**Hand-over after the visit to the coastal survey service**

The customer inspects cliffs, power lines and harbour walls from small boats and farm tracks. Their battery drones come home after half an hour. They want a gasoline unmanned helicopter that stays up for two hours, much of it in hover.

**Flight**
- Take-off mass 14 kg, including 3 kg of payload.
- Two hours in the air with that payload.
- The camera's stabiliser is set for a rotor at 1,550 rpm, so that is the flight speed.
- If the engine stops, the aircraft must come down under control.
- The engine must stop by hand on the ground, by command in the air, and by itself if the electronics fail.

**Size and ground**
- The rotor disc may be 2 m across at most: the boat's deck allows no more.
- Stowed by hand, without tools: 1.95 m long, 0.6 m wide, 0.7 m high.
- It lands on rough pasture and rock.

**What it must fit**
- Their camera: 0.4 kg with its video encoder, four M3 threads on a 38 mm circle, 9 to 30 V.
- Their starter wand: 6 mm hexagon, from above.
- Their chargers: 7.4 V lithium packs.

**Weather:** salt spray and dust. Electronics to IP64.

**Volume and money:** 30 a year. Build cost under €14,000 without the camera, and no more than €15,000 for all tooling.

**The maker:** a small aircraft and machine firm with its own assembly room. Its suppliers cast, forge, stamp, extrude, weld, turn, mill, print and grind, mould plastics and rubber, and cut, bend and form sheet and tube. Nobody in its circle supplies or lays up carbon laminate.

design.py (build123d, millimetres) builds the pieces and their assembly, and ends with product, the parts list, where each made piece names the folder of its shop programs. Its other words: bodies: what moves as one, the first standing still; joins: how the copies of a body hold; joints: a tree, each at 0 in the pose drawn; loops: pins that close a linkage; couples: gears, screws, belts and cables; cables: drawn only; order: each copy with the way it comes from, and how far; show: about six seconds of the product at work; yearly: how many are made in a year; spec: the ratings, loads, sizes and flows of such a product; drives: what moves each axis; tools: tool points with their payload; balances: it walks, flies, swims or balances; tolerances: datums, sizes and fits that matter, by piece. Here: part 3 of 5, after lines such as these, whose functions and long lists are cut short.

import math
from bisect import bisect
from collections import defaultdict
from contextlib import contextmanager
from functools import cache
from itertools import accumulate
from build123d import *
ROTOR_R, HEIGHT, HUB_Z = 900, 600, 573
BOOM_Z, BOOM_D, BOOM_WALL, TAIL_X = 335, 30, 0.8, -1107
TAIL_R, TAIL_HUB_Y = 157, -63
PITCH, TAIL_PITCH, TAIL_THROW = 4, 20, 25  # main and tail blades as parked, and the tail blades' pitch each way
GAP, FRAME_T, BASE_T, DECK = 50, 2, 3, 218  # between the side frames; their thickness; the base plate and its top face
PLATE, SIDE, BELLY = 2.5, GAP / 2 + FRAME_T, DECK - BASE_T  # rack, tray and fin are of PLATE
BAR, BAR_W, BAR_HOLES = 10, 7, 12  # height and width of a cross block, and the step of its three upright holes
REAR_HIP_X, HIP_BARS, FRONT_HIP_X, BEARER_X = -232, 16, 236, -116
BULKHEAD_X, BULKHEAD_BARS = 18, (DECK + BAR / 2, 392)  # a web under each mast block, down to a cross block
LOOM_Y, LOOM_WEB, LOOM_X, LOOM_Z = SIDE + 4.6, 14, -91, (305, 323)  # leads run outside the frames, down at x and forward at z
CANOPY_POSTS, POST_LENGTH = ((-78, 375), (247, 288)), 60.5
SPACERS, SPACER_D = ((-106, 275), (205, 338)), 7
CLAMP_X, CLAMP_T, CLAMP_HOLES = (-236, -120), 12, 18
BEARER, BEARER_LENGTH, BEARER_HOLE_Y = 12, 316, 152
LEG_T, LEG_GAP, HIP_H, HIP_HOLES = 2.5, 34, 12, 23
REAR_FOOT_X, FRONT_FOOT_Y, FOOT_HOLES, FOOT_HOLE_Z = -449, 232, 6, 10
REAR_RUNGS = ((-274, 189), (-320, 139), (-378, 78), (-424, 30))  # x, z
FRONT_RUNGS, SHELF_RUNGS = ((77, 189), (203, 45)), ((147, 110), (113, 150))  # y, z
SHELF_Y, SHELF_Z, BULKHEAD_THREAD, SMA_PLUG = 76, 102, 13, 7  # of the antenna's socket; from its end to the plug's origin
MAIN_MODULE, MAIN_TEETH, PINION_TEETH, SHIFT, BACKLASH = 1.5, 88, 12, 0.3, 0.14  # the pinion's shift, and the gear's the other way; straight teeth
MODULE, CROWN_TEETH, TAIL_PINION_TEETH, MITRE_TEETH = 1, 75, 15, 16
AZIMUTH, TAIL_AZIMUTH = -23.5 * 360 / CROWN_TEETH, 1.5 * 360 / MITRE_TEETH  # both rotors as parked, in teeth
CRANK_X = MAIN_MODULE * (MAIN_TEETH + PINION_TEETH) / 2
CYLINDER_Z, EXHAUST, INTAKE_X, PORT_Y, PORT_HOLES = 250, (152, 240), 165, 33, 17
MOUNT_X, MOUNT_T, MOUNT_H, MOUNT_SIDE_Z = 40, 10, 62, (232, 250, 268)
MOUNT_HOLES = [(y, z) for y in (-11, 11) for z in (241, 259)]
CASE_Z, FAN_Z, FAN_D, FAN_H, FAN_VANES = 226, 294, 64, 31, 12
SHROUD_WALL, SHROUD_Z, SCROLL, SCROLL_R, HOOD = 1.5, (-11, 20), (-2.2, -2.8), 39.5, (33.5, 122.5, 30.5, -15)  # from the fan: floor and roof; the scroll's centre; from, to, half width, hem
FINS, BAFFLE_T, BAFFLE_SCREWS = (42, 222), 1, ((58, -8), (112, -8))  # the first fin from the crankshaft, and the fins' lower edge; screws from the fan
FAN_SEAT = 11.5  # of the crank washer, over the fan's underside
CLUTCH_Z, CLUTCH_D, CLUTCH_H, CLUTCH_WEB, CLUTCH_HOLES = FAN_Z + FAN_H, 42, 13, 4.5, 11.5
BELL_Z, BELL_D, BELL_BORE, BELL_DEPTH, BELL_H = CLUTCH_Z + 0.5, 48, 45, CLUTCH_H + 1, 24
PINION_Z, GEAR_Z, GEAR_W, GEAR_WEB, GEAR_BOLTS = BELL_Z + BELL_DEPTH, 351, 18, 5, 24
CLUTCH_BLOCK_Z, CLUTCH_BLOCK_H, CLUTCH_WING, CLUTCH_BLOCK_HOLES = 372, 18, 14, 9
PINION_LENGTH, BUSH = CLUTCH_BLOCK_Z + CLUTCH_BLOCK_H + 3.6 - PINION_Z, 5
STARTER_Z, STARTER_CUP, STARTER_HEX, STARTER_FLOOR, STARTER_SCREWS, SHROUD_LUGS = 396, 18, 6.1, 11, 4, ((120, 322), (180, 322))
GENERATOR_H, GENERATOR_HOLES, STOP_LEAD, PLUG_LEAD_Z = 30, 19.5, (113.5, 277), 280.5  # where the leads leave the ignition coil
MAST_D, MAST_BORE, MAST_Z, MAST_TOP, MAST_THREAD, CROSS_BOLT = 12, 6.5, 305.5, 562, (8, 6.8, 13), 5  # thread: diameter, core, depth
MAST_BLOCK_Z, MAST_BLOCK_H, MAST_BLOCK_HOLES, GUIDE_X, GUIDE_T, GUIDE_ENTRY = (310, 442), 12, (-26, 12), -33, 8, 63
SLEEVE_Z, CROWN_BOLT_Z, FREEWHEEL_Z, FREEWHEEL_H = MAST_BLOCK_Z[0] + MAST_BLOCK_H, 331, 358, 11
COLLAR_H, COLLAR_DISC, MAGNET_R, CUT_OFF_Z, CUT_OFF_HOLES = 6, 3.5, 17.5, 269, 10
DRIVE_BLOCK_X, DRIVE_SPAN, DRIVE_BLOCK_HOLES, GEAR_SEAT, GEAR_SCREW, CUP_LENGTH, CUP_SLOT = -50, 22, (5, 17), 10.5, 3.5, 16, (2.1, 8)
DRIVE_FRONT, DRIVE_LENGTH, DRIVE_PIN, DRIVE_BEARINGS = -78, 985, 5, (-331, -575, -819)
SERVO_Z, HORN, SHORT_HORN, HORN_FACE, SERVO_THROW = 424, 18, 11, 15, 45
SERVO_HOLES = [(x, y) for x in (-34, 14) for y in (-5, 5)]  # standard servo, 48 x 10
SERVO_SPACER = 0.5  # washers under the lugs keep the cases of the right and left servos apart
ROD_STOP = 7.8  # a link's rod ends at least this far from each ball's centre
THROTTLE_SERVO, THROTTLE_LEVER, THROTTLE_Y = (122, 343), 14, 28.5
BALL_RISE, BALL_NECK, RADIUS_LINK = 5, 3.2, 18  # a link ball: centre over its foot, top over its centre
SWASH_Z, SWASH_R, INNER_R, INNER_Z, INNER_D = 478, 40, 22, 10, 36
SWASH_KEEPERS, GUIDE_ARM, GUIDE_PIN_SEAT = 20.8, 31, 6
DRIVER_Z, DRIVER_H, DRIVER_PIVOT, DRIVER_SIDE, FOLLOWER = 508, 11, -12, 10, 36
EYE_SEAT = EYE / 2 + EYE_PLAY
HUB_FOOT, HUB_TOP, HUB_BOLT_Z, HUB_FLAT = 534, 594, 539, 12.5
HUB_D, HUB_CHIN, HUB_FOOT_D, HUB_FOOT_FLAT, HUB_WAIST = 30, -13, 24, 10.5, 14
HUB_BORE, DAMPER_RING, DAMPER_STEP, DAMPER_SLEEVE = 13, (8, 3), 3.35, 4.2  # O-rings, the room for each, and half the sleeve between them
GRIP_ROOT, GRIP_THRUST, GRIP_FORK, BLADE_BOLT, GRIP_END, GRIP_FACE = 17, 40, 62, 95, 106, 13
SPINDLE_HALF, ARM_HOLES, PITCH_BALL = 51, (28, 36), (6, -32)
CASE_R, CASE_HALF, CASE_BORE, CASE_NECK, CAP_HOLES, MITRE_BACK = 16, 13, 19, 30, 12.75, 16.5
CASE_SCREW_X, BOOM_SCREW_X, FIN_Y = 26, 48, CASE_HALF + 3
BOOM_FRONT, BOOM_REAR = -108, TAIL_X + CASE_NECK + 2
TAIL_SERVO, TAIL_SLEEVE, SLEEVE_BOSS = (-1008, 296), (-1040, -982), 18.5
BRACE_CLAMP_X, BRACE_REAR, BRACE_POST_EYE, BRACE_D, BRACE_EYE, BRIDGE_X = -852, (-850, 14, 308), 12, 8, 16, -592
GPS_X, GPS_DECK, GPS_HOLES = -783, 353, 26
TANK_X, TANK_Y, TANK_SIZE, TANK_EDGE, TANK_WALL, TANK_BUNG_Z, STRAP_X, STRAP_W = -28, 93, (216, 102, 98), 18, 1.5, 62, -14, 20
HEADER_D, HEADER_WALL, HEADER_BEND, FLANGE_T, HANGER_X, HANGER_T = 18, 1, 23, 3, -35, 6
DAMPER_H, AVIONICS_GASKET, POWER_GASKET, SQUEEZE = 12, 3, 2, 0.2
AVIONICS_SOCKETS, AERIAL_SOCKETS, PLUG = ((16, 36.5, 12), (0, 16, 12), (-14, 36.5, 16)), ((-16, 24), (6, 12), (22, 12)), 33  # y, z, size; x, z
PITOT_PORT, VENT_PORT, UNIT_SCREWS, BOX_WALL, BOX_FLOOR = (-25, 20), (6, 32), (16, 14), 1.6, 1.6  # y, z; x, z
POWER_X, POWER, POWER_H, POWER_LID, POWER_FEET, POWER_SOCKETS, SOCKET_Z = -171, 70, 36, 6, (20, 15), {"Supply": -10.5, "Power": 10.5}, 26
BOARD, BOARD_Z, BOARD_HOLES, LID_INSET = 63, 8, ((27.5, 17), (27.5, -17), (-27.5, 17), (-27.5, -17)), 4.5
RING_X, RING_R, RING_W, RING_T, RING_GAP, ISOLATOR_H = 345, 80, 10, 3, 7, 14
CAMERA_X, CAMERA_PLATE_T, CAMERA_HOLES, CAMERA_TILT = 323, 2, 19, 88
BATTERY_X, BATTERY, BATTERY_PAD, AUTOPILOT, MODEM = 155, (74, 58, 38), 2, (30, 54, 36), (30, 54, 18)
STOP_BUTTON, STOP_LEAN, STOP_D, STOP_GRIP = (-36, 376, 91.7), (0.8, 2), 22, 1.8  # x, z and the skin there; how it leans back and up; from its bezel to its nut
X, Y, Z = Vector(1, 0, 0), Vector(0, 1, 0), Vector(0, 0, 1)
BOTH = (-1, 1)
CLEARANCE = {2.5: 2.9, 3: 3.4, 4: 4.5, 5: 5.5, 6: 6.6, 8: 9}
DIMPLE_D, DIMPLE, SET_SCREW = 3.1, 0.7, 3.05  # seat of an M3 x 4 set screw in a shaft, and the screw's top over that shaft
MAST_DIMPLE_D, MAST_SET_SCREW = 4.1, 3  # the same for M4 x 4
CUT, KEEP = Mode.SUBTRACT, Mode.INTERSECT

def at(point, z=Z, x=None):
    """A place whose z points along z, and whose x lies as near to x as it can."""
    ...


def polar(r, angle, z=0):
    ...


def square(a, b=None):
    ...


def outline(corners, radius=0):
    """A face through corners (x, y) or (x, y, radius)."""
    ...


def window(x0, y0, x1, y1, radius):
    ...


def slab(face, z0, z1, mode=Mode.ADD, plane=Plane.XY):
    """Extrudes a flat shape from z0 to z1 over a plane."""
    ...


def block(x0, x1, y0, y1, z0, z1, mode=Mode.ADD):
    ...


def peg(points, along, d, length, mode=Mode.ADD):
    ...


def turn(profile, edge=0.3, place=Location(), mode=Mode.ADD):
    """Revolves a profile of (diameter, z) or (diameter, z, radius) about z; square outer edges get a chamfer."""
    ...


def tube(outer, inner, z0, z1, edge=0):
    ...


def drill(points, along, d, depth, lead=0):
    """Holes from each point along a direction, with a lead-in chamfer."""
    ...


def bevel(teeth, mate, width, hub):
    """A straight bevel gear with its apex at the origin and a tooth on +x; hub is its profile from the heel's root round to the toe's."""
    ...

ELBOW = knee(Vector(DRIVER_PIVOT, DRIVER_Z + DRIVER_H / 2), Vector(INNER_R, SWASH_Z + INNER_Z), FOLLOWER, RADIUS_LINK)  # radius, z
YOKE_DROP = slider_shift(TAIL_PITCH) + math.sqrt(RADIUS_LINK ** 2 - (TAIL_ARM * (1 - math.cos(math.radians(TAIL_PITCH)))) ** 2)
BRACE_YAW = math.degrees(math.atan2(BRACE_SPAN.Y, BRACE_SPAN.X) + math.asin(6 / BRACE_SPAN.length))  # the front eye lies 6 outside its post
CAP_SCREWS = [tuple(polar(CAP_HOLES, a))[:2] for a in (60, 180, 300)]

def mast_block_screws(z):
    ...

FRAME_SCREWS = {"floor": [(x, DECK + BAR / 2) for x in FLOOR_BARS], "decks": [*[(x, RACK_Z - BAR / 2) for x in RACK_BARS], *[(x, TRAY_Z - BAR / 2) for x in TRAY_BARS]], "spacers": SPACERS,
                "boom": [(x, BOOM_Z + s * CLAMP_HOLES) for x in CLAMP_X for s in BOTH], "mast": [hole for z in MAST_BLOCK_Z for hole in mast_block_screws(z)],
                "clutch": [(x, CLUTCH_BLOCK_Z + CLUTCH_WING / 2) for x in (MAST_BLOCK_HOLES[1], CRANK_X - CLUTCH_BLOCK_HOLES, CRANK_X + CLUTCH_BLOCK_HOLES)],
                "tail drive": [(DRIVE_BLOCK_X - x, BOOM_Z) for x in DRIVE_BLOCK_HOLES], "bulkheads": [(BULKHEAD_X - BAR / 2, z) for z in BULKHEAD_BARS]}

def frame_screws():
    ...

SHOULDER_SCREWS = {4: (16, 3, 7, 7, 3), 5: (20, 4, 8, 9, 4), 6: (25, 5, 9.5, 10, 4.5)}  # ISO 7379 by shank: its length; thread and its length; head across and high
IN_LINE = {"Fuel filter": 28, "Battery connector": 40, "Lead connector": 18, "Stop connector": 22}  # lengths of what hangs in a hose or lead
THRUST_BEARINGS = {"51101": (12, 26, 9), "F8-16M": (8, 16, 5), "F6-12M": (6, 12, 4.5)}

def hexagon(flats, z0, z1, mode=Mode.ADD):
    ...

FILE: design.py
def make_link_end():
    with BuildPart() as part:
        tube(9.5, 0, -1.5, 1.5)
        block(3, 8, -2, 2, -1.5, 1.5)
        turn([(0, 6), (3.4, 6), (5, 8), (5, 16), (0, 16)], 0, at((0, 0, 0), X))
        Sphere(3.03, mode=CUT)
        drill([(16, 0, 0)], -X, 2.5, 9)
    return part.part


def make_radius_link(eye):
    """A ball socket, and a hinge eye whose axis lies along eye."""
    with BuildPart() as part:
        tube(9.5, 0, -1.5, 1.5)
        block(3, RADIUS_LINK, -1.9, 1.9, -1.5, 1.5)
        peg([X * RADIUS_LINK - eye * 2], eye, 7.5, 4)
        drill([X * RADIUS_LINK - eye * 2], eye, 4, 4)
        Sphere(3.03, mode=CUT)
    return part.part


def make_ball_stud():
    with BuildPart() as part:
        Sphere(2.5)
        turn([(0, -9), (2.5, -9), (2.5, -4), (4.5, -4), (4.5, -3), (2.6, -3), (2.6, 0), (0, 0)], 0)
    return part.part


def make_servo():
    """Standard size, 40 x 20; origin on the shaft, under the lugs."""
    with BuildPart() as part:
        slab(window(-30, -10, 10, 10, 2), -27, 8)
        slab(window(-37, -9, 17, 9, 1.5), 0, 2.5)
        with Locations((-5, 0, 8)):
            add(Solid.extrude(window(-13, -7, 13, 7, 6.9), Z * 2))
        drill(SERVO_HOLES, Z, CLEARANCE[3], 2.5)
        turn([(0, 2), (9.1, 2), (9.1, 5.1), (6.06, 5.1), (6.06, 10), (0, 10)], 0, mode=CUT)
    return part.part


def make_servo_horn():
    """The output shaft with its splined arm."""
    with BuildPart() as part:
        turn([(0, 2.05), (9, 2.05), (9, 5.05), (6, 5.05), (6, 10.3), (11, 10.3), (11, HORN_FACE), (5.5, HORN_FACE), (5.5, HORN_FACE + 1.2), (0, HORN_FACE + 1.2)], 0)
        slab(outline([(0, -5), (HORN + 3.5, -3.2, 3), (HORN + 3.5, 3.2, 3), (0, 5)]), HORN_FACE - 4, HORN_FACE)
        drill([(x, 0, HORN_FACE) for x in (SHORT_HORN, HORN)], -Z, 2.5, 4)
    return part.part


def engine_threads():
    """Start, direction, diameter and depth of each tapped hole."""
    x, z = EXHAUST[0] - CRANK_X, EXHAUST[1] - CASE_Z
    return [*[(Vector(MOUNT_X + MOUNT_T / 2 - CRANK_X, y, h - CASE_Z), X, 5, 8) for y, h in MOUNT_HOLES], *[(Vector(x + s * PORT_HOLES, -PORT_Y, z), Y, 5, 9) for s in BOTH],
            *[(Vector(INTAKE_X - CRANK_X, PORT_Y, CYLINDER_Z - CASE_Z + s * PORT_HOLES), -Y, 5, 9) for s in BOTH], *[(polar(GENERATOR_HOLES, a), Z, 3, 7) for a in (0, 120, 240)]]


def make_engine():
    """Origin on the crankshaft, under the crankcase; the cylinder points forward."""
    z, out, port = CYLINDER_Z - CASE_Z, Vector(EXHAUST[0] - CRANK_X, 0, EXHAUST[1] - CASE_Z), INTAKE_X - CRANK_X
    with BuildPart() as part:
        turn([(0, 0), (46, 0), (58, 6), (58, 42), (34, 54), (0, 54)], 0)
        block(MOUNT_X + MOUNT_T / 2 - CRANK_X, 0, -18, 18, z - 16, z + 16)
        turn([(0, 20), (44, 20), (42, 118), (24, 128), (16, 128), (16, 140), (11, 140), (11, 150), (16, 152), (16, 178), (10, 186), (0, 186)], 0, at((0, 0, z), X))  # barrel, spark plug and cap
        for k in range(14):
            slab(window(-30, z - 28, 30, z + 28, 9), FINS[0] + 6 * k, FINS[0] + 1.6 + 6 * k, plane=Plane.YZ)
        block(out.X - 23, out.X + 23, -PORT_Y, 0, out.Z - 12, out.Z + 12)
        block(port - 12, port + 12, 0, PORT_Y, z - 22, z + 22)
        block(36, 54, -14, 14, z + 18, z + 42)  # ignition coil
        turn([(0, 0), (10.06, 0), (10.06, 12), (40.2, 12), (40.2, 36), (10.06, 36), (10.06, 54), (0, 54)], 0, mode=CUT)
        drill([out - Y * PORT_Y], Y, HEADER_D - 2, 16)
        drill([(port, PORT_Y, z)], -Y, 14, 16)
        for start, way, d, depth in engine_threads():
            drill([start], way, d, depth)
    return part.part


def make_crankshaft():
    """With the magneto's flywheel and the fan's key."""
    fan, top = FAN_Z - CASE_Z, FAN_Z + FAN_SEAT - 0.5 - CASE_Z
    with BuildPart() as part:
        turn([(0, -24), (10, -24), (10, 12.05), (40, 12.05), (40, 35.95), (10, 35.95), (10, 55.5), (64, 55.5), (64, fan), (10, fan), (10, top), (0, top)], 0)
        block(0, 6.25, -1.48, 1.48, fan, top)
        drill([(0, 0, top)], -Z, 6, 16)
        drill([(0, 0, -24)], Z, 5, 12)
    return part.part


def make_generator():
    with BuildPart() as part:
        turn([(14, -GENERATOR_H), (46, -GENERATOR_H), (46, 0), (14, 0), (14, -2), (28.4, -2), (28.4, -28.05), (14, -28.05)], 0.5)
        drill([polar(GENERATOR_HOLES, a) for a in (0, 120, 240)], -Z, CLEARANCE[3], GENERATOR_H)
    return part.part


def make_generator_rotor():
    with BuildPart() as part:
        turn([(5.3, -28), (28, -28), (28, -2.05), (10, -2.05), (10, -24), (5.3, -24)], 0)
    return part.part


def make_carburettor():
    """Origin on the intake port, z outward."""
    with BuildPart() as part:
        slab(window(-13, -23, 13, 23, 5), 0, 5)
        slab(window(-17, -12, 17, 12, 3), 5, 42)
        tube(24, 0, 42, 55)
        peg([(10, 12, 34)], Y, 4, 9)  # fuel barb
        drill([(0, 0, 0)], Z, 14, 55)
        drill([(-17, 0, THROTTLE_Y)], X, 4.05, 34)
        drill([(0, s * PORT_HOLES, 0) for s in BOTH], Z, CLEARANCE[5], 5)
    return part.part


def make_throttle():
    """Spindle along z, with its lever and its butterfly, half open."""
    with BuildPart() as part:
        turn([(0, -18.6), (7, -18.6), (7, -17.05), (4, -17.05), (4, 17.05), (7, 17.05), (7, 18), (0, 18)], 0)
        slab(outline([(-4, -4, 3.5), (THROTTLE_LEVER + 3.5, -3, 2.8), (THROTTLE_LEVER + 3.5, 3, 2.8), (-4, 4, 3.5)]), 17.3, 21.3)
        peg([polar(-0.3, -45)], polar(1, -45), 13, 0.6)
        drill([(THROTTLE_LEVER, 0, 21.3)], -Z, 2.5, 4)
    return part.part


def make_air_filter():
    with BuildPart() as part:
        turn([(24, 0), (34, 0), (34, 11), (62, 11), (62, 20), (50, 20), (40, 66), (49, 66), (49, 70), (44, 72), (0, 72), (0, 66), (24, 66)], 1)
        with PolarLocations(0, 24):
            add(Solid.extrude(Plane.XZ.offset(-1.2) * outline([(22, 19), (29.5, 19), (23.5, 67), (18, 67)]), -Y * 2.4))  # pleats
    return part.part

def make_crown_gear():
    top, hub = FREEWHEEL_Z - BOOM_Z, CROWN_BOLT_Z - 6 - BOOM_Z
    with BuildPart() as part:
        bevel(CROWN_TEETH, TAIL_PINION_TEETH, 8, [(73, 13), (26, 13), (20, 16), (20, top), (15, top), (15, hub), (26, hub), (26, 8), (56, 8)])
        for side in BOTH:
            block(side * 13 - 2, side * 13 + 2, -9, 9, hub, 2, CUT)
        drill([(13, 0, CROWN_BOLT_Z - BOOM_Z)], -X, CROSS_BOLT + 0.05, 26)
    return part.part


def make_tail_pinion():
    back = -DRIVE_BLOCK_X
    with BuildPart() as part:
        bevel(TAIL_PINION_TEETH, CROWN_TEETH, 8, [(12, 38.6), (12, back - 0.5), (8, back - 0.5), (8, back), (6.01, back), (6.01, back - GEAR_SEAT - 0.5), (0, back - GEAR_SEAT - 0.5), (0, 29.85)])
        drill([(6, 0, back - GEAR_SCREW)], -X, 3, 6)
    return part.part


def make_mitre_gear():
    with BuildPart() as part:
        bevel(MITRE_TEETH, MITRE_TEETH, 3.6, [(12, 10), (12, MITRE_BACK - 0.5), (8, MITRE_BACK - 0.5), (8, MITRE_BACK), (6.01, MITRE_BACK), (6.01, 6.05)])
        drill([(6, 0, MITRE_BACK - GEAR_SCREW)], -X, 3, 6)
    return part.part


def make_hall_sensor():
    with BuildPart() as part:
        turn([(0, -5.5), (8, -5.5), (8, 0), (3, 0), (3, 6), (0, 6)])
    return part.part


def make_tank_bung():
    with BuildPart() as part:
        turn([(0, -8), (18.6, -8), (18.6, 0), (26, 0), (26, 4), (0, 4)], 0.8)
        peg([(s * 5, 0, -14) for s in BOTH], Z, 4, 30)
        drill([(s * 5, 0, -14) for s in BOTH], Z, 2.5, 30)
    return part.part


def make_strap(width, height, plate, radius):
    """Round a box that stands on a plate; x along the box."""
    with BuildPart() as part:
        for t, mode in ((1.5, Mode.ADD), (0, CUT)):
            w, low, high = width / 2 + t, -plate - t, height + t
            slab(outline([(-w, low, 0.5 + t), (w, low, 0.5 + t), (w, high, radius + t), (-w, high, radius + t)]), -STRAP_W / 2, STRAP_W / 2, mode, Plane.YZ)
    return part.part


def make_unit(length, width, height, holes=(), radius=2):
    """A cased unit with M3 threads in its floor."""
    with BuildPart() as part:
        slab(window(-length / 2, -width / 2, length / 2, width / 2, radius), 0, height)
        fillet(part.edges().group_by(Axis.Z)[-1], min(radius, 6) * 0.9)
        if holes:
            drill(holes, Z, 3, 6.5)
    return part.part


def make_battery():
    with BuildPart() as part:
        slab(window(-BATTERY[1] / 2, 0, BATTERY[1] / 2, BATTERY[2], 8), -BATTERY[0] / 2, BATTERY[0] / 2, plane=Plane.YZ)
    return part.part


def make_gel_mount():
    with BuildPart() as part:
        turn([(0, 0), (14, 0), (14, 3), (11, 4), (11, DAMPER_H - 4), (14, DAMPER_H - 3), (14, DAMPER_H), (0, DAMPER_H)], 0)
        drill([(0, 0, 0)], Z, 3, 4.6)
        drill([(0, 0, DAMPER_H)], -Z, 3, 4.6)
    return part.part


def make_rope_isolator():
    with BuildPart() as part:
        for z in (0, ISOLATOR_H - 4):
            block(-11, 11, -4, 4, z, z + 4)
        with Locations(*[at((x, 0, ISOLATOR_H / 2), X) for x in (-9, -5.5, 5.5, 9)]):
            Torus(5, 0.7)
        drill([(0, 0, 0)], Z, 3, ISOLATOR_H)
    return part.part


def make_socket(d):
    with BuildPart() as part:
        turn([(0, -8), (d, -8), (d, 0), (d + 4, 0), (d + 4, 3), (d, 3), (d, 11), (0, 11)])
    return part.part


def make_plug(d):
    with BuildPart() as part:
        turn([(d, 3), (d + 2.6, 3), (d + 2.6, 15), (d + 1, 15), (d + 1, PLUG - 5), (d - 3, PLUG), (0, PLUG), (0, 11.5), (d, 11.5)])
    return part.part


def make_service_socket():
    with BuildPart() as part:
        turn([(0, -8), (9, -8), (9, 0), (13, 0), (13, 2), (10.5, 2), (10.5, 5), (7, 5), (7, 1), (0, 1)])
    return part.part


def make_vent():
    with BuildPart() as part:
        turn([(2, -7), (6, -7), (6, 0), (10, 0), (10, 5, 1.5), (0, 5), (0, 3), (2, 3)], 0)
    return part.part


def make_pitot_union():
    with BuildPart() as part:
        turn([(1.5, -12), (3, -12), (3, -6), (6, -6), (6, 0), (10, 0), (10, 3), (3, 3), (3, 10), (1.5, 10)], 0)
    return part.part


def make_fuel_filter():
    """Along z; the fill valve stands on +x."""
    end = IN_LINE["Fuel filter"] / 2
    with BuildPart() as part:
        turn([(0, -end), (4, -end), (4, -10), (12, -10), (12, 10), (4, 10), (4, end), (0, end)], 0.4)
        peg([(0, 0, 4)], X, 8, 14)
        drill([(0, 0, -end)], Z, 2.5, 2 * end)
    return part.part


def make_clunk():
    with BuildPart() as part:
        tube(12, 4.1, 0, 20, 0.8)
    return part.part


def make_connector(name, width, height):
    """A mated plug and socket, along z."""
    with BuildPart() as part:
        Box(width, height, IN_LINE[name])
        chamfer(part.edges().filter_by(Axis.Z).group_by(Axis.X)[-1], 0.25 * height)  # key
    return part.part


def make_guide_ball():
    with BuildPart() as part:
        Sphere(3)
        drill([(0, 0, -3)], Z, 3.03, 6)
    return part.part


def make_sma_plug():
    with BuildPart() as part:
        hexagon(8, 2.5, 9)
        tube(4.5, 0, 9, 13)
        drill([(0, 0, 2.5)], Z, 6.35, 5)
    return part.part


def make_sma_socket():
    with BuildPart() as part:
        turn([(0, -8), (6.35, -8), (6.35, 7), (4.4, 7), (4.4, 4), (0, 4)], 0)
        hexagon(9, 0, 2)
    return part.part


def make_stub_antenna():
    way = Vector(-0.64, 0, -0.77)
    with BuildPart() as part:
        turn([(0, -9), (10, -9), (10, 0), (6.35, 0), (6.35, BULKHEAD_THREAD), (0, BULKHEAD_THREAD)])
        turn([(0, -2), (11, -2), (13, 30, 5.5), (0, 30)], 0, at((0, 0, -8), way))
    return part.part


def make_cable_tie():
    """Round the boom and the two cables under it."""
    with BuildPart() as part:
        for t, mode in ((1, Mode.ADD), (0, CUT)):
            peg([(-2, 0, 0)], X, BOOM_D + 2 * t, 4, mode)
            slab(outline([(-9 - t, -10), (-3.6 - t, -19.2 - t, 2 + t), (3.6 + t, -19.2 - t, 2 + t), (9 + t, -10)]), -2, 2, mode, Plane.YZ)
        block(-3, 3, -2.5, 2.5, BOOM_D / 2 + 0.3, BOOM_D / 2 + 6)
    return part.part


def make_loom_tie():
    """Round a web of the side frame and the leads outside it; x along the leads, y outward from the frame's face."""
    with BuildPart() as part:
        for t, mode in ((1, Mode.ADD), (0, CUT)):
            inner, outer, half = -FRAME_T - t, 7.2 + t, LOOM_WEB / 2 + t
            slab(outline([(inner, -half, t), (outer, -half, 1.5 + t), (outer, half, 1.5 + t), (inner, half, t)]), -2, 2, mode, Plane.YZ)
        block(-3, 3, 7.5, 11.5, -2.5, 2.5)
    return part.part


def make_stop_button():
    """Origin under its bezel."""
    with BuildPart() as part:
        turn([(0, -14), (STOP_D - 4, -14), (STOP_D - 4, -8), (STOP_D, -8), (STOP_D, 0), (28, 0), (28, 1.5), (25, 3), (21, 3), (21, 7, 3.5), (0, 7)], 0)
    return part.part


def make_camera_base():
    with BuildPart() as part:
        turn([(0, 0), (50, 0), (50, -28), (16.06, -28), (16.06, -24), (24.1, -24), (24.1, -20), (0, -20)], 0.3)
        drill([polar(CAMERA_HOLES, 45 + 90 * k) for k in range(4)], -Z, 3, 7)
    return part.part


def make_camera_yoke():
    with BuildPart() as part:
        turn([(0, -20.05), (24, -20.05), (24, -23.95), (16, -23.95), (16, -28.5), (60, -28.5), (60, -CAMERA_TILT - 20, 10), (0, -CAMERA_TILT - 20)], 0)
        block(-31, 31, -18.5, 18.5, -120, 26 - CAMERA_TILT, CUT)
        drill([(0, -25, -CAMERA_TILT)], Y, 8.05, 50)
    return part.part


def make_camera_head():
    """Origin on the tilt axis; it looks along x."""
    with BuildPart() as part:
        turn([(0, -24.9), (8, -24.9), (8, -18.4), (48, -18.4), (48, 18.4), (8, 18.4), (8, 24.9), (0, 24.9)], 1, at((0, 0, 0), Y))
        slab(window(-16, -10, 16, 10, 4), 0, 34, plane=Plane.YZ)
        drill([(34, s * 7.5, 0) for s in BOTH], -X, 12, 4)
    return part.part


def make_pitot_tube():
    with BuildPart() as part:
        turn([(1.5, -24), (4, -24), (4, 84), (2.5, 90), (1.5, 90)], 0)
    return part.part


def make_grommet():
    with BuildPart() as part:
        turn([(3.2, 0), (9, 0), (10.5, 2), (8, 2), (8, 3.6), (13, 3.6), (13, 5.6), (3.2, 5.6)], 0.4)
    return part.part


def make_thumb_screw():
    with BuildPart() as part:
        turn([(0, -12), (3, -12), (3, 0), (17, 0), (17, 5, 2.5), (0, 5)], 0.3)
    return part.part


# ======== Where each copy goes, in the order of assembly

PLACES, BODIES, JOINS, JOINTS, LOOPS, STEPS = defaultdict(list), defaultdict(list, frame=[]), [], [], [], [[]]
HERE = [(Location(), "frame")]


def point(p):
    return [round(v, 4) for v in (HERE[-1][0] * Pos(*Vector(p))).position]


def heading(v):
    return [round(c, 6) + 0.0 for c in (Vector(point(Vector(v).normalized() * 1000)) - Vector(point((0, 0, 0)))) / 1000]


@contextmanager
def within(place=Location(), body=None):
    """What follows is placed from here, and belongs to this body."""
    HERE.append((HERE[-1][0] * place, body or HERE[-1][1]))
    yield
    HERE.pop()


@contextmanager
def group(name, way, travel=80, **words):
    """What follows is built aside, and then brought in from a direction."""
    STEPS.append([])
    yield
    steps = STEPS.pop()
    STEPS[-1] += [{"group": name, "steps": steps}, {"put": ["@" + name], **(words or {"from": heading(way), "travel": travel})}]


def copy(piece, place, body=None):
    PLACES[piece].append(HERE[-1][0] * (place if isinstance(place, Location) else Pos(*Vector(place))))
    BODIES[body or HERE[-1][1]].append(name := f"{piece}-{len(PLACES[piece])}")
    return name


def step(names, way, travel=60, **words):
    STEPS[-1].append({"put": names, **(words or ({"from": heading(way), "travel": travel} if STEPS[-1] else {}))})
    return names if len(names) > 1 else names[0]


def put(piece, places, way=Z, travel=60, body=None, **words):
    return step([copy(piece, p, body) for p in (places if isinstance(places, list) else [places])], way, travel, **words)


def screws(head, d, length, points, way, body=None, travel=0):
    """Screws whose heads bear at the points and face along way."""
    return put(f"{head} screw M{d}x{length}, thread lock", [at(p, way) for p in points], way, travel or length + 6, body)


def nuts(d, points, way):
    return put(f"Lock nut M{d}", [at(p, way) for p in points], way, 14)


def bolt(shank, point, way, grip):
    """A shoulder screw and its lock nut, through so much: only the plain shank is in shear."""
    put(f"Shoulder screw {shank}", at(point, way), way, 40)
    nuts(SHOULDER_SCREWS[shank][1], [Vector(point) - way * grip], -way)


def join(kind, a, *others):
    """On bearings and pins, glue is retaining compound. Shafts are drawn at their bearings' nominal bore."""
    JOINS.extend([a, b, kind] for b in others)


def bearing(size, place, way, inner, outer, kind="Bearing"):
    """Both rings, each on its body."""
    return step([copy(f"{kind} {size} inner", place, inner), copy(f"{kind} {size} outer", place, outer)], way, 60)


def joint(name, kind, on, moves, where, axis, **words):
    JOINTS.append({"name": name, "type": kind, "on": on, "moves": moves, "at": point(where), "axis": heading(axis), **words})


def loop(a, b, where, **words):
    LOOPS.append({"between": [a, b], "at": point(where), **words})


def others(name):
    return {other: 0 for other in ("main rotor", "right servo", "left servo", "front servo", "tail servo") if other != name}


def servo(name, place, horn, throw, plate=FRAME_T, spacer=0):
    """A servo on a plate, or on spacers there, screwed to two nut strips; horn is the arm's angle from the long side."""
    with within(place * Pos(0, 0, spacer)):
        if spacer:
            put("Washer M3", [(x, y, -spacer) for x, y in SERVO_HOLES], Z, 5)
        parts = step([copy("Servo", Location()), copy("Servo horn", Rot(0, 0, horn), name)], Z, 40)
        put("Nut strip", [(x, 0, -spacer - plate - 5) for x in sorted({x for x, _ in SERVO_HOLES})], -Z, 8)
        screws("Cap", 3, math.ceil(spacer + plate + 7.5), [(x, y, 2.5) for x, y in SERVO_HOLES], Z)
        joint(name, "hinge", "frame", name, Z * HORN_FACE, Z, range=throw, after=others(name))
    SERVOS[name] = parts


SERVOS = {}


def link(name, first, second):
    """A threaded rod with a ball link on each end; an end is its ball's centre, the way its screw faces, and its body.
    The rod sets the length and locks itself in the nylon ends."""
    (a, a_way, a_body), (b, b_way, b_body) = first, second
    u, length = (b - a).normalized(), int((b - a).length - 2 * ROD_STOP)
    with group(name, a_way + b_way, 12):
        put(f"Link rod M2.5x{length}", at((a + b) / 2 + u * length / 2, u), body=name)
        for (centre, way, body), along in ((first, u), (second, -u)):
            step([copy("Link end", at(centre, way - along * way.dot(along), along), name), copy("Link ball", at(centre, way), body)], -along, 12)
    for centre, way, body in (first, second):
        screws("Cap", 2.5, 12, [centre + way * BALL_NECK], way, body)
    joint(name, "ball", a_body, name, a, a_way, range={"tilt": [-25, 25], "lean": [-25, 25], "turn": [-60, 60]})
    loop(name, b_body, b, type="ball")


def pivot(seat, way, body):
    """A flanged bush, clamped on its seat through an eye 4 thick."""
    put("Pivot bush", at(seat, way), way, 8, body)
    screws("Cap", 2.5, 10, [Vector(seat) + way * 5], way, body)


def frame_fixings(side, holes):
    screws("Button", 3, 8, [(x, side * SIDE, z) for x, z in holes], side * Y)


def engine_fixings(side):
    screws("Button", 4, 10, [(MOUNT_X, side * SIDE, z) for z in MOUNT_SIDE_Z], side * Y)


def shroud_fixings(side):
    put("Shroud screw", [at((x, side * SIDE, z), side * Y) for x, z in SHROUD_LUGS], side * Y, 15)


def canopy_posts(side):
    put("Post stud M3x16", [at((x, side * (SIDE - FRAME_T / 2 + 8), z), side * Y) for x, z in CANOPY_POSTS], side * Y, 20)
    put("Canopy post", [at((x, side * SIDE, z), side * Y) for x, z in CANOPY_POSTS], side * Y, 20)


def bulkhead_screws(z):
    screws("Button", 3, 8, [(BULKHEAD_X + FRAME_T, s * BAR_HOLES, z) for s in BOTH], X)


def upright_servo(x, y, way):
    return at((x, y, SERVO_Z), way, Z)


def seat_bearings(housing, shaft, in_housing, on_shaft):
    """One bearing is pressed into the housing, and the other onto the shaft. The shaft is then pressed through the first, whose inner ring
    lies open to a hollow anvil, while the second slides into its seat with retaining compound: no force passes through the balls."""
    join("press", shaft, in_housing[0], on_shaft[0])
    join("press", housing, in_housing[1])
    join("glue", housing, on_shaft[1])


def cup_shaft(housing, gear, back, body):
    """Along z from the bevel gear's back: two 686 bearings, the shaft and the gear."""
    at_gear = bearing("686", Location(), -Z, body, "frame")
    with group(f"shaft of the {gear.lower()}", Z, 60):
        shaft = put("Cup shaft", (0, 0, -GEAR_SEAT), body=body)
        at_cup = bearing("686", (0, 0, DRIVE_SPAN - 5), -Z, body, "frame")
    seat_bearings(housing, shaft, at_gear, at_cup)
    put(gear, (0, 0, -back), -Z, 20, body)
    screws("Set", 3, 4, [(3 + SET_SCREW, 0, -GEAR_SCREW)], X, body)


MAST = Rot(0, 0, AZIMUTH)
CROWN_RATIO = CROWN_TEETH / TAIL_PINION_TEETH

# The mechanics are built on the right side frame, held upright; each block is screwed to it as it is put.
put("Side frame", at((0, -GAP / 2, 0), -Y))
servo("right servo", upright_servo(-HORN, -SIDE, -Y), -90, [-SERVO_THROW, SERVO_THROW], spacer=SERVO_SPACER)
servo("front servo", upright_servo(SWASH_R + HORN, -GAP / 2, Y), -90, [-SERVO_THROW, SERVO_THROW])
put("Cross block", [(x, 0, z) for x, z in FRAME_SCREWS["decks"]], Y)
frame_fixings(-1, FRAME_SCREWS["decks"])
put("Frame spacer", [at((x, -GAP / 2, z), Y) for x, z in (*SPACERS, *CANOPY_POSTS)], Y)
frame_fixings(-1, SPACERS)
canopy_posts(-1)
put("Nose cover", Location(), Y)
BOOM_CLAMPS = put("Boom clamp", [at((x + CLAMP_T / 2, 0, BOOM_Z), -X, Z) for x in CLAMP_X], Y)
frame_fixings(-1, FRAME_SCREWS["boom"])
for z in MAST_BLOCK_Z:
    with group(f"mast block at {z}", Y):
        housing = put("Mast block", (0, 0, z))
        join("glue", housing, bearing("6901", (0, 0, z + MAST_BLOCK_H - 6), Z, "rotor", "frame")[1])
        if z == MAST_BLOCK_Z[0]:
            put("Hall sensor", (-MAGNET_R, 0, z), -Z, 10)
    frame_fixings(-1, mast_block_screws(z))
with group("main gear", Y, 120), within(body="rotor"):
    hub = put("Gear hub", (0, 0, FREEWHEEL_Z))
    inner, outer = bearing("CSK15", (0, 0, FREEWHEEL_Z), Z, "rotor", "rotor", "Freewheel")  # locked, as under power; in autorotation the mast overruns the gear
    put("Main gear", (0, 0, GEAR_Z))
    screws("Button", 3, 10, [polar(GEAR_BOLTS, 60 * k, GEAR_Z + GEAR_W) for k in range(6)], Z)
    join("press", hub, outer)
    join("press", put("Freewheel sleeve", MAST * Pos(0, 0, SLEEVE_Z)), inner)
    put("Crown gear", MAST * Pos(0, 0, BOOM_Z), -Z, 40)
with group("clutch bell", None, path=[[5, 0, 0], [0, 90, 0]]), within(Pos(CRANK_X, 0, 0), "pinion"):
    housing = put("Clutch block", (0, 0, CLUTCH_BLOCK_Z), body="frame")
    upper = bearing("6900", (0, 0, CLUTCH_BLOCK_Z + CLUTCH_BLOCK_H - 6), Z, "pinion", "frame")
    join("glue", housing, bearing("6901", (-CRANK_X, 0, CLUTCH_BLOCK_Z + CLUTCH_WING - 6), Z, "rotor", "frame")[1])
    with group("pinion", -Z), within(Pos(0, 0, PINION_Z)):
        pinion = put("Pinion", Rot(0, 0, 180 / PINION_TEETH))
        lower = bearing("6900", (0, 0, CLUTCH_BLOCK_Z - PINION_Z), Z, "pinion", "frame")
        join("press", pinion, put("Starter bush", Location(), -Z, 10), put("Starter bush", (0, 0, PINION_LENGTH - BUSH), Z, 10))
    put("Pinion clip", (0, 0, CLUTCH_BLOCK_Z + CLUTCH_BLOCK_H + 0.1), -X, 20)
    bell = put("Clutch bell", (0, 0, BELL_Z), -Z)
    screws("Set", 4, 4, [(10.015, 0, BELL_Z + BELL_H - 4)], X)
    join("glue", bell, put("Clutch liner", (0, 0, BELL_Z + 1), -Z))
    seat_bearings(housing, pinion, upper, lower)
    join("press", pinion, bell)
frame_fixings(-1, FRAME_SCREWS["clutch"])
with within(MAST, "rotor"):
    put("Mast", (0, 0, MAST_Z), Z, 200)
    bolt(CROSS_BOLT, (-11, 0, CROWN_BOLT_Z), -X, 22)
    bearing("51101", at((0, 0, MAST_BLOCK_Z[0] + 4.5), -Z), -Z, "rotor", "frame", "Thrust bearing")
    with group("mast collar", -Z, 10), within(Pos(0, 0, MAST_Z - COLLAR_H)):
        join("glue", put("Mast collar", Location()), *put("Rotor speed magnet", [(s * MAGNET_R, 0, COLLAR_DISC - 2) for s in BOTH], Z, 5))
    screws("Cap", MAST_THREAD[0], 16, [(0, 0, MAST_Z - COLLAR_H)], -Z)
for level, piece in enumerate(("Lower bulkhead", "Tower bulkhead")):
    with group(piece.lower(), None, path=[[12, 0, 0], [0, 70, 0]]):
        put(piece, at((BULKHEAD_X, 0, 0), X, Y))
        put("Cross block", at((BULKHEAD_X - BAR / 2, 0, BULKHEAD_BARS[level]), X, Z), -X, 10)
        bulkhead_screws(BULKHEAD_BARS[level])
        if not level:
            put("Ignition cut-off", at((BULKHEAD_X, 0, CUT_OFF_Z), -X, Z), -X, 10)
            screws("Button", 3, 6, [(BULKHEAD_X + FRAME_T, s * CUT_OFF_HOLES, CUT_OFF_Z) for s in BOTH], X)
    bulkhead_screws(MAST_BLOCK_Z[level] + MAST_BLOCK_H / 2)
frame_fixings(-1, FRAME_SCREWS["bulkheads"])
with group("tail drive block", None, path=[[-12, 0, 0], [0, 70, 0]]), within(at((DRIVE_BLOCK_X, 0, BOOM_Z), -X, Z)):
    housing = put("Drive block", Location())
    with within(Rot(0, 0, 180)):
        cup_shaft(housing, "Tail pinion", -DRIVE_BLOCK_X, "tail drive")
frame_fixings(-1, FRAME_SCREWS["tail drive"])
put("Fan shroud", (CRANK_X, 0, FAN_Z), Y, 100)
shroud_fixings(-1)
with group("engine", -Z, 200), within(Pos(CRANK_X, 0, 0), "crankshaft"):
    step([copy("Engine", (0, 0, CASE_Z), "frame"), copy("Crankshaft", (0, 0, CASE_Z))], Z)
    put("Engine mount", at((MOUNT_X - MOUNT_T / 2 - CRANK_X, 0, DECK), X, Y), -X, body="frame")
    screws("Cap", 5, 16, [(MOUNT_X - MOUNT_T / 2 - CRANK_X, y, z) for y, z in MOUNT_HOLES], -X, "frame")
    put("Cooling fan", (0, 0, FAN_Z))
    put("Crank washer", (0, 0, FAN_Z + FAN_SEAT))
    screws("Cap", 6, 14, [(0, 0, FAN_Z + FAN_SEAT + 3)], Z)
    with group("clutch", Z):
        join("press", put("Clutch", (0, 0, CLUTCH_Z)), put("Starter shaft", (0, 0, CLUTCH_Z), Z, 20))
    screws("Cap", 4, 12, [(0, s * CLUTCH_HOLES, CLUTCH_Z + CLUTCH_WEB) for s in BOTH], Z)
    step([copy("Generator", (0, 0, CASE_Z), "frame"), copy("Generator rotor", (0, 0, CASE_Z))], -Z)
    screws("Cap", 3, 35, [polar(GENERATOR_HOLES, a, CASE_Z - GENERATOR_H) for a in (0, 120, 240)], -Z, "frame")
    screws("Cap", 5, 12, [(0, 0, CASE_Z - 28)], -Z)
engine_fixings(-1)  # tightened once the starter shaft has centred the clutch in its bell
with within(Pos(CRANK_X, 0, FAN_Z)):
    for side, piece in zip(BOTH, ("Exhaust baffle", "Intake baffle")):
        put(piece, at((0, side * (HOOD[2] + BAFFLE_T / 2) + BAFFLE_T / 2, 0), -Y), side * Y)
        put("Shroud screw", [at((x, side * (HOOD[2] + BAFFLE_T), z), side * Y) for x, z in BAFFLE_SCREWS], side * Y, 15)
with within(Pos(CRANK_X, 0, STARTER_Z), "crankshaft"):
    put("Starter cup", Location(), Z, 20)
    for side in BOTH:
        screws("Set", 3, 4, [(side * (2.49 + SET_SCREW), 0, STARTER_SCREWS)], side * X)
put("Cross block", [(x, 0, z) for x, z in FRAME_SCREWS["floor"]], Y)
frame_fixings(-1, FRAME_SCREWS["floor"])
with group("left side", Y, 100):
    put("Side frame", at((0, SIDE, 0), -Y))
    servo("left servo", upright_servo(-HORN, SIDE, Y), 90, [-SERVO_THROW, SERVO_THROW], spacer=SERVO_SPACER)
    servo("throttle servo", at((THROTTLE_SERVO[0], SIDE, THROTTLE_SERVO[1]), Y, -X), 180, [-28, 28])
frame_fixings(1, [hole for hole in frame_screws() if hole not in [(x, BOOM_Z + CLAMP_HOLES) for x in CLAMP_X]])  # the clamps' upper jaws stay free
for fixings in (engine_fixings, shroud_fixings, canopy_posts):
    fixings(1)

# Carburettor
with within(at((INTAKE_X, PORT_Y, CYLINDER_Z), Y, X)):
    carburettor, _ = step([copy("Carburettor", Location()), copy("Throttle", at((0, 0, THROTTLE_Y), -X, -Z), "throttle")], Z)
    screws("Cap", 5, 12, [(0, s * PORT_HOLES, 5) for s in BOTH], Z)
    join("clamp", carburettor, put("Air filter", (0, 0, 43), Z, 30))
    joint("throttle", "hinge", "frame", "throttle", (0, 0, THROTTLE_Y), X, range=[-38, 38])
BALL_Y = SIDE + HORN_FACE + BALL_RISE
link("throttle link", (Vector(THROTTLE_SERVO[0] + HORN, BALL_Y, THROTTLE_SERVO[1]), Y, "throttle servo"), (Vector(INTAKE_X - 21.3 - BALL_RISE, PORT_Y + THROTTLE_Y - THROTTLE_LEVER, CYLINDER_Z), -X, "throttle"))


def box_lid(name, size, height):
    corners = square(size / 2 - LID_INSET)
    put(f"{name} gasket", (0, 0, height), Z, 10)
    put(f"{name} lid", (0, 0, height), Z, 10)
    screws("Cap", 3, 8, [(x, y, height + 4) for x, y in corners], Z)


def sealed_screws(length, points, way, travel=0):
    """Screws through a box's floor, each on a sealing washer."""
    put("Sealing washer", [at(p, way) for p in points], way, travel or 5)
    screws("Button", 3, length, [Vector(p) + way * 0.5 for p in points], way, travel=travel)


def socket(kind, where):
    put(f"{kind} socket", at(where, X), X, 15)
    put(f"Socket nut M{CONNECTORS[kind][0]}", at(Vector(where) - X * BOX_WALL, -X, Y), -X, 8)


CONNECTORS = {"Power": (12, "M12 L-coded, 5 x 16 A"), "Payload": (12, "M12 A-coded, 8 x 2 A"), "Servo": (16, "M16, 19 x 5 A"), "Supply": (12, "M12 K-coded, 5 x 16 A")}


# Base plate, power box and legs
BASE = put("Base plate", (0, 0, BELLY), -Z, 120)
put("Tank bearer", [(x, 0, BELLY - BEARER / 2) for x in (BEARER_X, MOUNT_X)], -Z)
screws("Cap", 3, 10, [*[(x, s * BAR_HOLES, BELLY - 1) for x in (BEARER_X, MOUNT_X) for s in BOTH], *[(MOUNT_X, s * BEARER_HOLE_Y, BELLY - 1) for s in BOTH]], -Z, travel=25)
nuts(3, [(MOUNT_X, s * BEARER_HOLE_Y, DECK) for s in BOTH], Z)
with within(Pos(POWER_X, 0, DECK + DAMPER_H)):
    with group("power box", None, path=[[-3, 0, 14], [0, -120, 0]]):
        put("Power box", Location())
        put("Gel mount", [(x, y, -DAMPER_H) for x, y in square(*POWER_FEET)], -Z, 10)
        sealed_screws(6, [(x, y, BOX_FLOOR) for x, y in square(*POWER_FEET)], Z, 45)
        put("Power board", (0, 0, BOARD_Z), Z, 32)
        screws("Cap", 2.5, 6, [(x, y, BOARD_Z + 1.6) for x, y in BOARD_HOLES], Z, travel=45)
        for kind, y in POWER_SOCKETS.items():
            socket(kind, (POWER / 2, y, SOCKET_Z))
        box_lid("Power", POWER, POWER_H)
    screws("Button", 3, 6, [(x, y, -DAMPER_H - BASE_T) for x, y in square(*POWER_FEET)], -Z)
    for kind, y in POWER_SOCKETS.items():
        put(f"{kind} plug", at((POWER / 2, y, SOCKET_Z), X), path=[[60, 0, 0], [0, -120, 0]])


def leg_screws(holes, side):
    screws("Button", 3, 10, [(x, side * (LEG_GAP / 2 + LEG_T), z) for x, z in holes], side * Y)


def legs(name, piece, hip, rungs, feet):
    """Two plates, with the hip block, rungs and feet between them; x along the plates."""
    holes = [*rungs, *[(hip + s * HIP_HOLES, BELLY - HIP_H / 2) for s in BOTH], *[(x + s * FOOT_HOLES, FOOT_HOLE_Z) for x in feet for s in BOTH]]
    shelves = [(s * y, z) for y, z in SHELF_RUNGS for s in BOTH] if len(feet) > 1 else []
    with group(name, -Z, 40):
        put(piece, at((0, -LEG_GAP / 2, 0), -Y))
        put("Hip block", (hip, 0, BELLY - HIP_H), Y)
        put("Rung", [at((x, -LEG_GAP / 2, z), Y) for x, z in rungs], Y)
        put("Foot", [at((x, 0, 0), Z, X * x) for x in feet], Y)
        leg_screws(holes, -1)
        if shelves:
            put("Antenna bracket", [at((s * SHELF_RUNGS[0][0], 0, SHELF_RUNGS[0][1]), Z, Y * s) for s in BOTH], Y)
        put(piece, at((0, LEG_GAP / 2 + LEG_T, 0), -Y), Y)
        leg_screws(holes, 1)
        if shelves:
            screws("Cap", 3, 45, [(x, -LEG_GAP / 2 - LEG_T, z) for x, z in shelves], -Y)
            nuts(3, [(x, LEG_GAP / 2 + LEG_T, z) for x, z in shelves], Y)
    screws("Cap", 3, 25, [(hip + x, y, BELLY - HIP_H) for x, y in ([(s * BAR_HOLES, 0) for s in BOTH] if shelves else square(HIP_BARS, BAR_HOLES))], -Z)


legs("rear leg", "Rear leg", REAR_HIP_X, REAR_RUNGS, [REAR_FOOT_X])
with within(Pos(FRONT_HIP_X, 0, 0) * Rot(0, 0, 90)):
    legs("front legs", "Front legs", 0, [(s * y, z) for y, z in FRONT_RUNGS for s in BOTH], [-FRONT_FOOT_Y, FRONT_FOOT_Y])
put("Stub antenna", [(FRONT_HIP_X, s * SHELF_Y, SHELF_Z - 2) for s in BOTH], -Z, 15)
put("SMA nut", [(FRONT_HIP_X, s * SHELF_Y, SHELF_Z + 2) for s in BOTH], Z, 10)
put("SMA plug", [(FRONT_HIP_X, s * SHELF_Y, SHELF_Z - 2 + BULKHEAD_THREAD - SMA_PLUG) for s in BOTH], Z, 10)

# Swashplate and head
SWASH = Z * SWASH_Z
with group("swashplate", Z, 100), within(Pos(*SWASH)):
    outer_ring = put("Swash outer ring", Location(), body="swash outer")
    join("glue", outer_ring, put("Guide pin", at((GUIDE_PIN_SEAT - GUIDE_ARM, 0, 0), -X), -X, 20, "swash outer"))
    inner, outer = bearing("6805", (0, 0, -3.5), -Z, "swash inner", "swash outer")
    put("Washer M2.5", [polar(SWASH_KEEPERS, 90 * k, -4) for k in range(4)], -Z, 5, "swash outer")
    screws("Cap", 2.5, 6, [polar(SWASH_KEEPERS, 90 * k, -4) for k in range(4)], -Z, "swash outer")
    inner_ring = put("Swash inner ring", MAST, body="swash inner")
    join("snap", inner_ring, put("Swash circlip", (0, 0, -4.7), -Z, 8, "swash inner"))
    seat, _ = step([copy("Swash ball seat", Location(), "swash inner"), copy("Swash ball", Location(), "swash ball")], -Z, 20)
    join("press", outer_ring, outer)
    join("press", inner_ring, inner)
    join("glue", inner_ring, seat)
GUIDE_Z = MAST_BLOCK_Z[1] + MAST_BLOCK_H / 2
GUIDE_BALL = SWASH + X * (GUIDE_X - GUIDE_T / 2)
with group("swash guide", -X, 15):
    put("Swash guide", at((GUIDE_X, 0, GUIDE_Z), -X, -Y))
    put("Guide ball", at(GUIDE_BALL, X), body="guide ball", path=[[0, 0, GUIDE_Z + GUIDE_ENTRY - SWASH_Z], [-15, 0, 0]])
screws("Button", 3, 14, [(GUIDE_X - GUIDE_T, s * 7, GUIDE_Z) for s in BOTH], -X)
joint("main rotor", "hinge", "frame", "rotor", SWASH, -Z, after=others("main rotor"))
joint("swash lift", "slide", "rotor", "swash ball", SWASH, Z, range=[-13, 13])
joint("swash tilt", "ball", "swash ball", "swash inner", SWASH, Z, range={"tilt": [-20, 20], "lean": [-20, 20], "turn": [-10, 10]})
joint("swash bearing", "hinge", "swash inner", "swash outer", SWASH, Z)
joint("guide ball", "slide", "swash outer", "guide ball", GUIDE_BALL, -X, range=[-0.2, 2.5])
loop("frame", "guide ball", GUIDE_BALL, type="slot", axis=[1, 0, 0], along=[0, 0, 1])  # a ball in a round channel
for name, side in (("right", -1), ("left", 1)):
    link(f"{name} link", (Vector(0, side * (BALL_Y + SERVO_SPACER), SERVO_Z), side * Y, f"{name} servo"), (SWASH + Y * side * SWASH_R, side * Y, "swash outer"))
link("front link", (Vector(SWASH_R, HORN_FACE + BALL_RISE - GAP / 2, SERVO_Z), Y, "front servo"), (SWASH + X * SWASH_R, X, "swash outer"))
with within(MAST, "rotor"):
    shoulder, elbow, ball = Vector(DRIVER_PIVOT, 0, DRIVER_Z + DRIVER_H / 2), Vector(ELBOW.X, 0, ELBOW.Y), SWASH + Vector(INNER_R, 0, INNER_Z)
    put("Swash driver", (0, 0, DRIVER_Z), Z, 70)
    screws("Set", 4, 4, [(0, 0.01 - MAST_D / 2 - MAST_SET_SCREW, shoulder.Z)], -Y)
    put("Follower arm", at(shoulder, (elbow - shoulder).cross(Y), elbow - shoulder), X, 40, "follower arm")
    for side in BOTH:
        pivot(shoulder + Y * side * DRIVER_SIDE, side * Y, "rotor")
    step([copy("Follower link", at(ball, (elbow - ball).cross(-Y), elbow - ball), "follower link"), copy("Follower ball", at(ball, X), "swash inner")], X - Y, 10)
    pivot(elbow + Y * EYE_SEAT, -Y, "follower arm")
    screws("Cap", 2.5, 12, [ball + X * BALL_NECK], X, "swash inner")
    joint("follower arm", "hinge", "rotor", "follower arm", shoulder, Y, range=[-30, 30])
    joint("follower link", "hinge", "follower arm", "follower link", elbow, Y, range=[-45, 45])
    loop("follower link", "swash inner", ball, type="ball")

def grip_bearings(body, hub_body, radial, thrust, root, seat, shim):
    """Along z: a radial bearing in the grip's root, and a thrust and a radial bearing on its outer shoulder. Gives the rings."""
    rings = [bearing(radial, (0, 0, root), -Z, hub_body, body), bearing(thrust, (0, 0, seat), Z, hub_body, body, "Thrust bearing")]
    put(shim[0], (0, 0, seat + THRUST_BEARINGS[thrust][2]), body=hub_body)
    return rings + [bearing(radial, (0, 0, seat + THRUST_BEARINGS[thrust][2] + shim[1]), Z, hub_body, body)]


HEAD, SPAN = MAST * Pos(0, 0, HUB_Z), at((0, 0, 0), X, Y)
GRIPS = {"blade A": Rot(-PITCH, 0, 0), "blade B": Rot(0, 0, 180) * Rot(-PITCH, 0, 0)}
with within(HEAD, "rotor"):
    with group("rotor head", Z):
        hub = put("Rotor hub", Location())
        put("Head cap", (0, 0, HUB_TOP - HUB_Z))
        screws("Cap", 3, 8, [(0, 0, HUB_TOP - HUB_Z + 2.5)], Z)
        put("Damper sleeve", SPAN, X, 20)
        for side in BOTH:
            join("press", hub, put("Damper O-ring", at(X * side * (DAMPER_SLEEVE + DAMPER_STEP / 2), X), X * side, 15))
        put("Spindle", SPAN, X, 100)
        for side in BOTH:
            put("Damper", at(X * side * HUB_FLAT, X * side), X * side, 50)
        for name, place in GRIPS.items():
            with within(place * SPAN):
                put("Shim 8x10x1", (0, 0, GRIP_ROOT - 1))
                with group(f"grip of {name}", Z):
                    grip = put("Main grip", Location(), body=name)
                    join("press", grip, *[outer for _, outer in grip_bearings(name, "rotor", "688", "F8-16M", GRIP_ROOT, GRIP_THRUST, ("Shim 8x10x1", 1))])
                    put("Pitch arm", SPAN.inverse(), -X, 20, name)
                    screws("Cap", 3, 10, [(-15, 0, z) for z in ARM_HOLES], -X, name)
                put("Washer M5", (0, 0, SPINDLE_HALF), Z, 70)
                screws("Cap", 5, 12, [(0, 0, SPINDLE_HALF + 1)], Z)
                joint(f"pitch of {name}", "hinge", "rotor", name, (0, 0, GRIP_ROOT), -Z, range=[-22, 22])
    bolt(CROSS_BOLT, (-HUB_FOOT_FLAT, 0, HUB_BOLT_Z - HUB_Z), -X, 2 * HUB_FOOT_FLAT)
    for (name, place), side in zip(GRIPS.items(), (1, -1)):
        link(f"pitch link of {name}", ((place * Pos(*PITCH_BALL)).position, -side * X, name), (Vector(0, -side * INNER_R, SWASH_Z + INNER_Z - HUB_Z), -side * Y, "swash inner"))


def clamp_screws(xs):
    screws("Cap", 3, 12, [(x, 21.5, BOOM_Z + 4) for x in xs], Z)
    nuts(3, [(x, 21.5, BOOM_Z - 4) for x in xs], -Z)


# Boom and tail
TAIL = at((TAIL_X, 0, BOOM_Z), -Y, X)  # z along the tail shaft, toward the rotor
TAIL_ROTOR = TAIL * Pos(0, 0, -TAIL_HUB_Y) * Rot(0, 0, TAIL_AZIMUTH)
TAIL_GRIPS = {"tail blade A": Rot(0, 0, 0), "tail blade B": Rot(0, 0, 180)}
with group("boom", -X, 220):
    boom = put("Boom", at((BOOM_REAR, 0, BOOM_Z), X, Z))
    mount = put("Tail servo mount", (TAIL_SERVO[0], 0, BOOM_Z), -X, 120)
    clamp_screws([TAIL_SLEEVE[0] + 10, TAIL_SLEEVE[1] - 10])
    put("Mount screw", (sum(TAIL_SLEEVE) / 2, 0, BOOM_Z + SLEEVE_BOSS), Z, 15)
    brace_clamp = put("Brace clamp", (BRACE_CLAMP_X, 0, BOOM_Z), X, 800)
    clamp_screws([BRACE_CLAMP_X - 5])
    for side in BOTH:
        out = polar(1, side * (90 + BRACE_YAW))
        join("press", brace_clamp, put("Insert M3", at(Vector(BRACE_REAR[0], side * BRACE_REAR[1], BRACE_REAR[2]) - out * 2, out), out, 10))  # knurled and melted in
    with group("antenna saddle", X, 750), within(Pos(GPS_X, 0, GPS_DECK)):
        saddle = put("GPS saddle", (0, 0, BOOM_Z - GPS_DECK))
        put("Gel mount", square(GPS_HOLES))
        screws("Button", 3, 6, [(x, y, -3) for x, y in square(GPS_HOLES)], -Z)
    clamp_screws([GPS_X])
    join("clamp", boom, mount, brace_clamp, saddle)
    with group("tail gearbox", -X, 40), within(TAIL):
        put("Tail case", Location())
        with group("tail input", X, 30), within(at((0, 0, 0), X, Y)):
            housing = put("Tail socket", Location())
            join("glue", boom, housing)
            with within(Pos(0, 0, MITRE_BACK)):
                cup_shaft(housing, "Mitre gear", MITRE_BACK, "tail drive")
        for side in BOTH:
            screws("Button", 3, 8, [(CASE_SCREW_X, side * CASE_HALF, 0)], side * Y)
        with group("tail output", -Z, 100), within(Rot(0, 0, TAIL_AZIMUTH + 90), "tail rotor"):
            tail_shaft = put("Tail shaft", Location())
            put("Tail spacer", Location(), Z, 80)
            put("Mitre gear", at((0, 0, 0), -Z), -Z, 25)
            screws("Set", 3, 4, [(3 + SET_SCREW, 0, GEAR_SCREW - MITRE_BACK)], X)
        for side in BOTH:  # the case is packed with grease before its caps close it
            with group(f"tail cap {side}", side * Z, 70), within(at((0, 0, side * CASE_HALF), side * Z)):
                cap = put("Tail cap", Location())
                inner, outer = bearing("686", (0, 0, MITRE_BACK - CASE_HALF), -Z, "tail rotor", "frame")
                join("press", cap, outer)
                join("press", tail_shaft, inner)
        screws("Cap", 2.5, 8, [(x, y, FIN_Y) for x, y in CAP_SCREWS], Z)
        put("Fin", (0, 0, -FIN_Y - PLATE), -Z, 20)
        screws("Cap", 2.5, 10, [(x, y, -FIN_Y - PLATE) for x, y in CAP_SCREWS], -Z)
    for side in BOTH:
        screws("Button", 3, 6, [(TAIL_X + BOOM_SCREW_X, 0, BOOM_Z + side * BOOM_D / 2)], side * Z)
    with group("drive tube", X, 1050), within(at((0, 0, BOOM_Z), X, Z), "tail drive"):
        drive_tube = put("Drive tube", (0, 0, DRIVE_FRONT - DRIVE_LENGTH))
        for x in DRIVE_BEARINGS[::-1]:
            with group(f"tube bearing at {x}", Z, 800), within(Pos(0, 0, x), "frame"):
                holder, ring = put("Bearing holder", Location()), put("Holder O-ring", (0, 0, 3.5), Z, 10)
                inner, outer = bearing("688", (0, 0, 2), Z, "tail drive", "frame")
                join("glue", holder, outer)
                join("press", holder, ring)
                join("press", ring, boom)
                join("glue", drive_tube, inner)
        join("press", drive_tube, *put("Drive pin", [at((-6, 0, DRIVE_FRONT - z), X) for z in (DRIVE_PIN, DRIVE_LENGTH - DRIVE_PIN)], X, 15))
screws("Cap", 3, 30, [(x, 20.5, BOOM_Z + 22) for x in CLAMP_X], Z)
join("clamp", boom, *BOOM_CLAMPS)
YOKE = -Z * YOKE_DROP
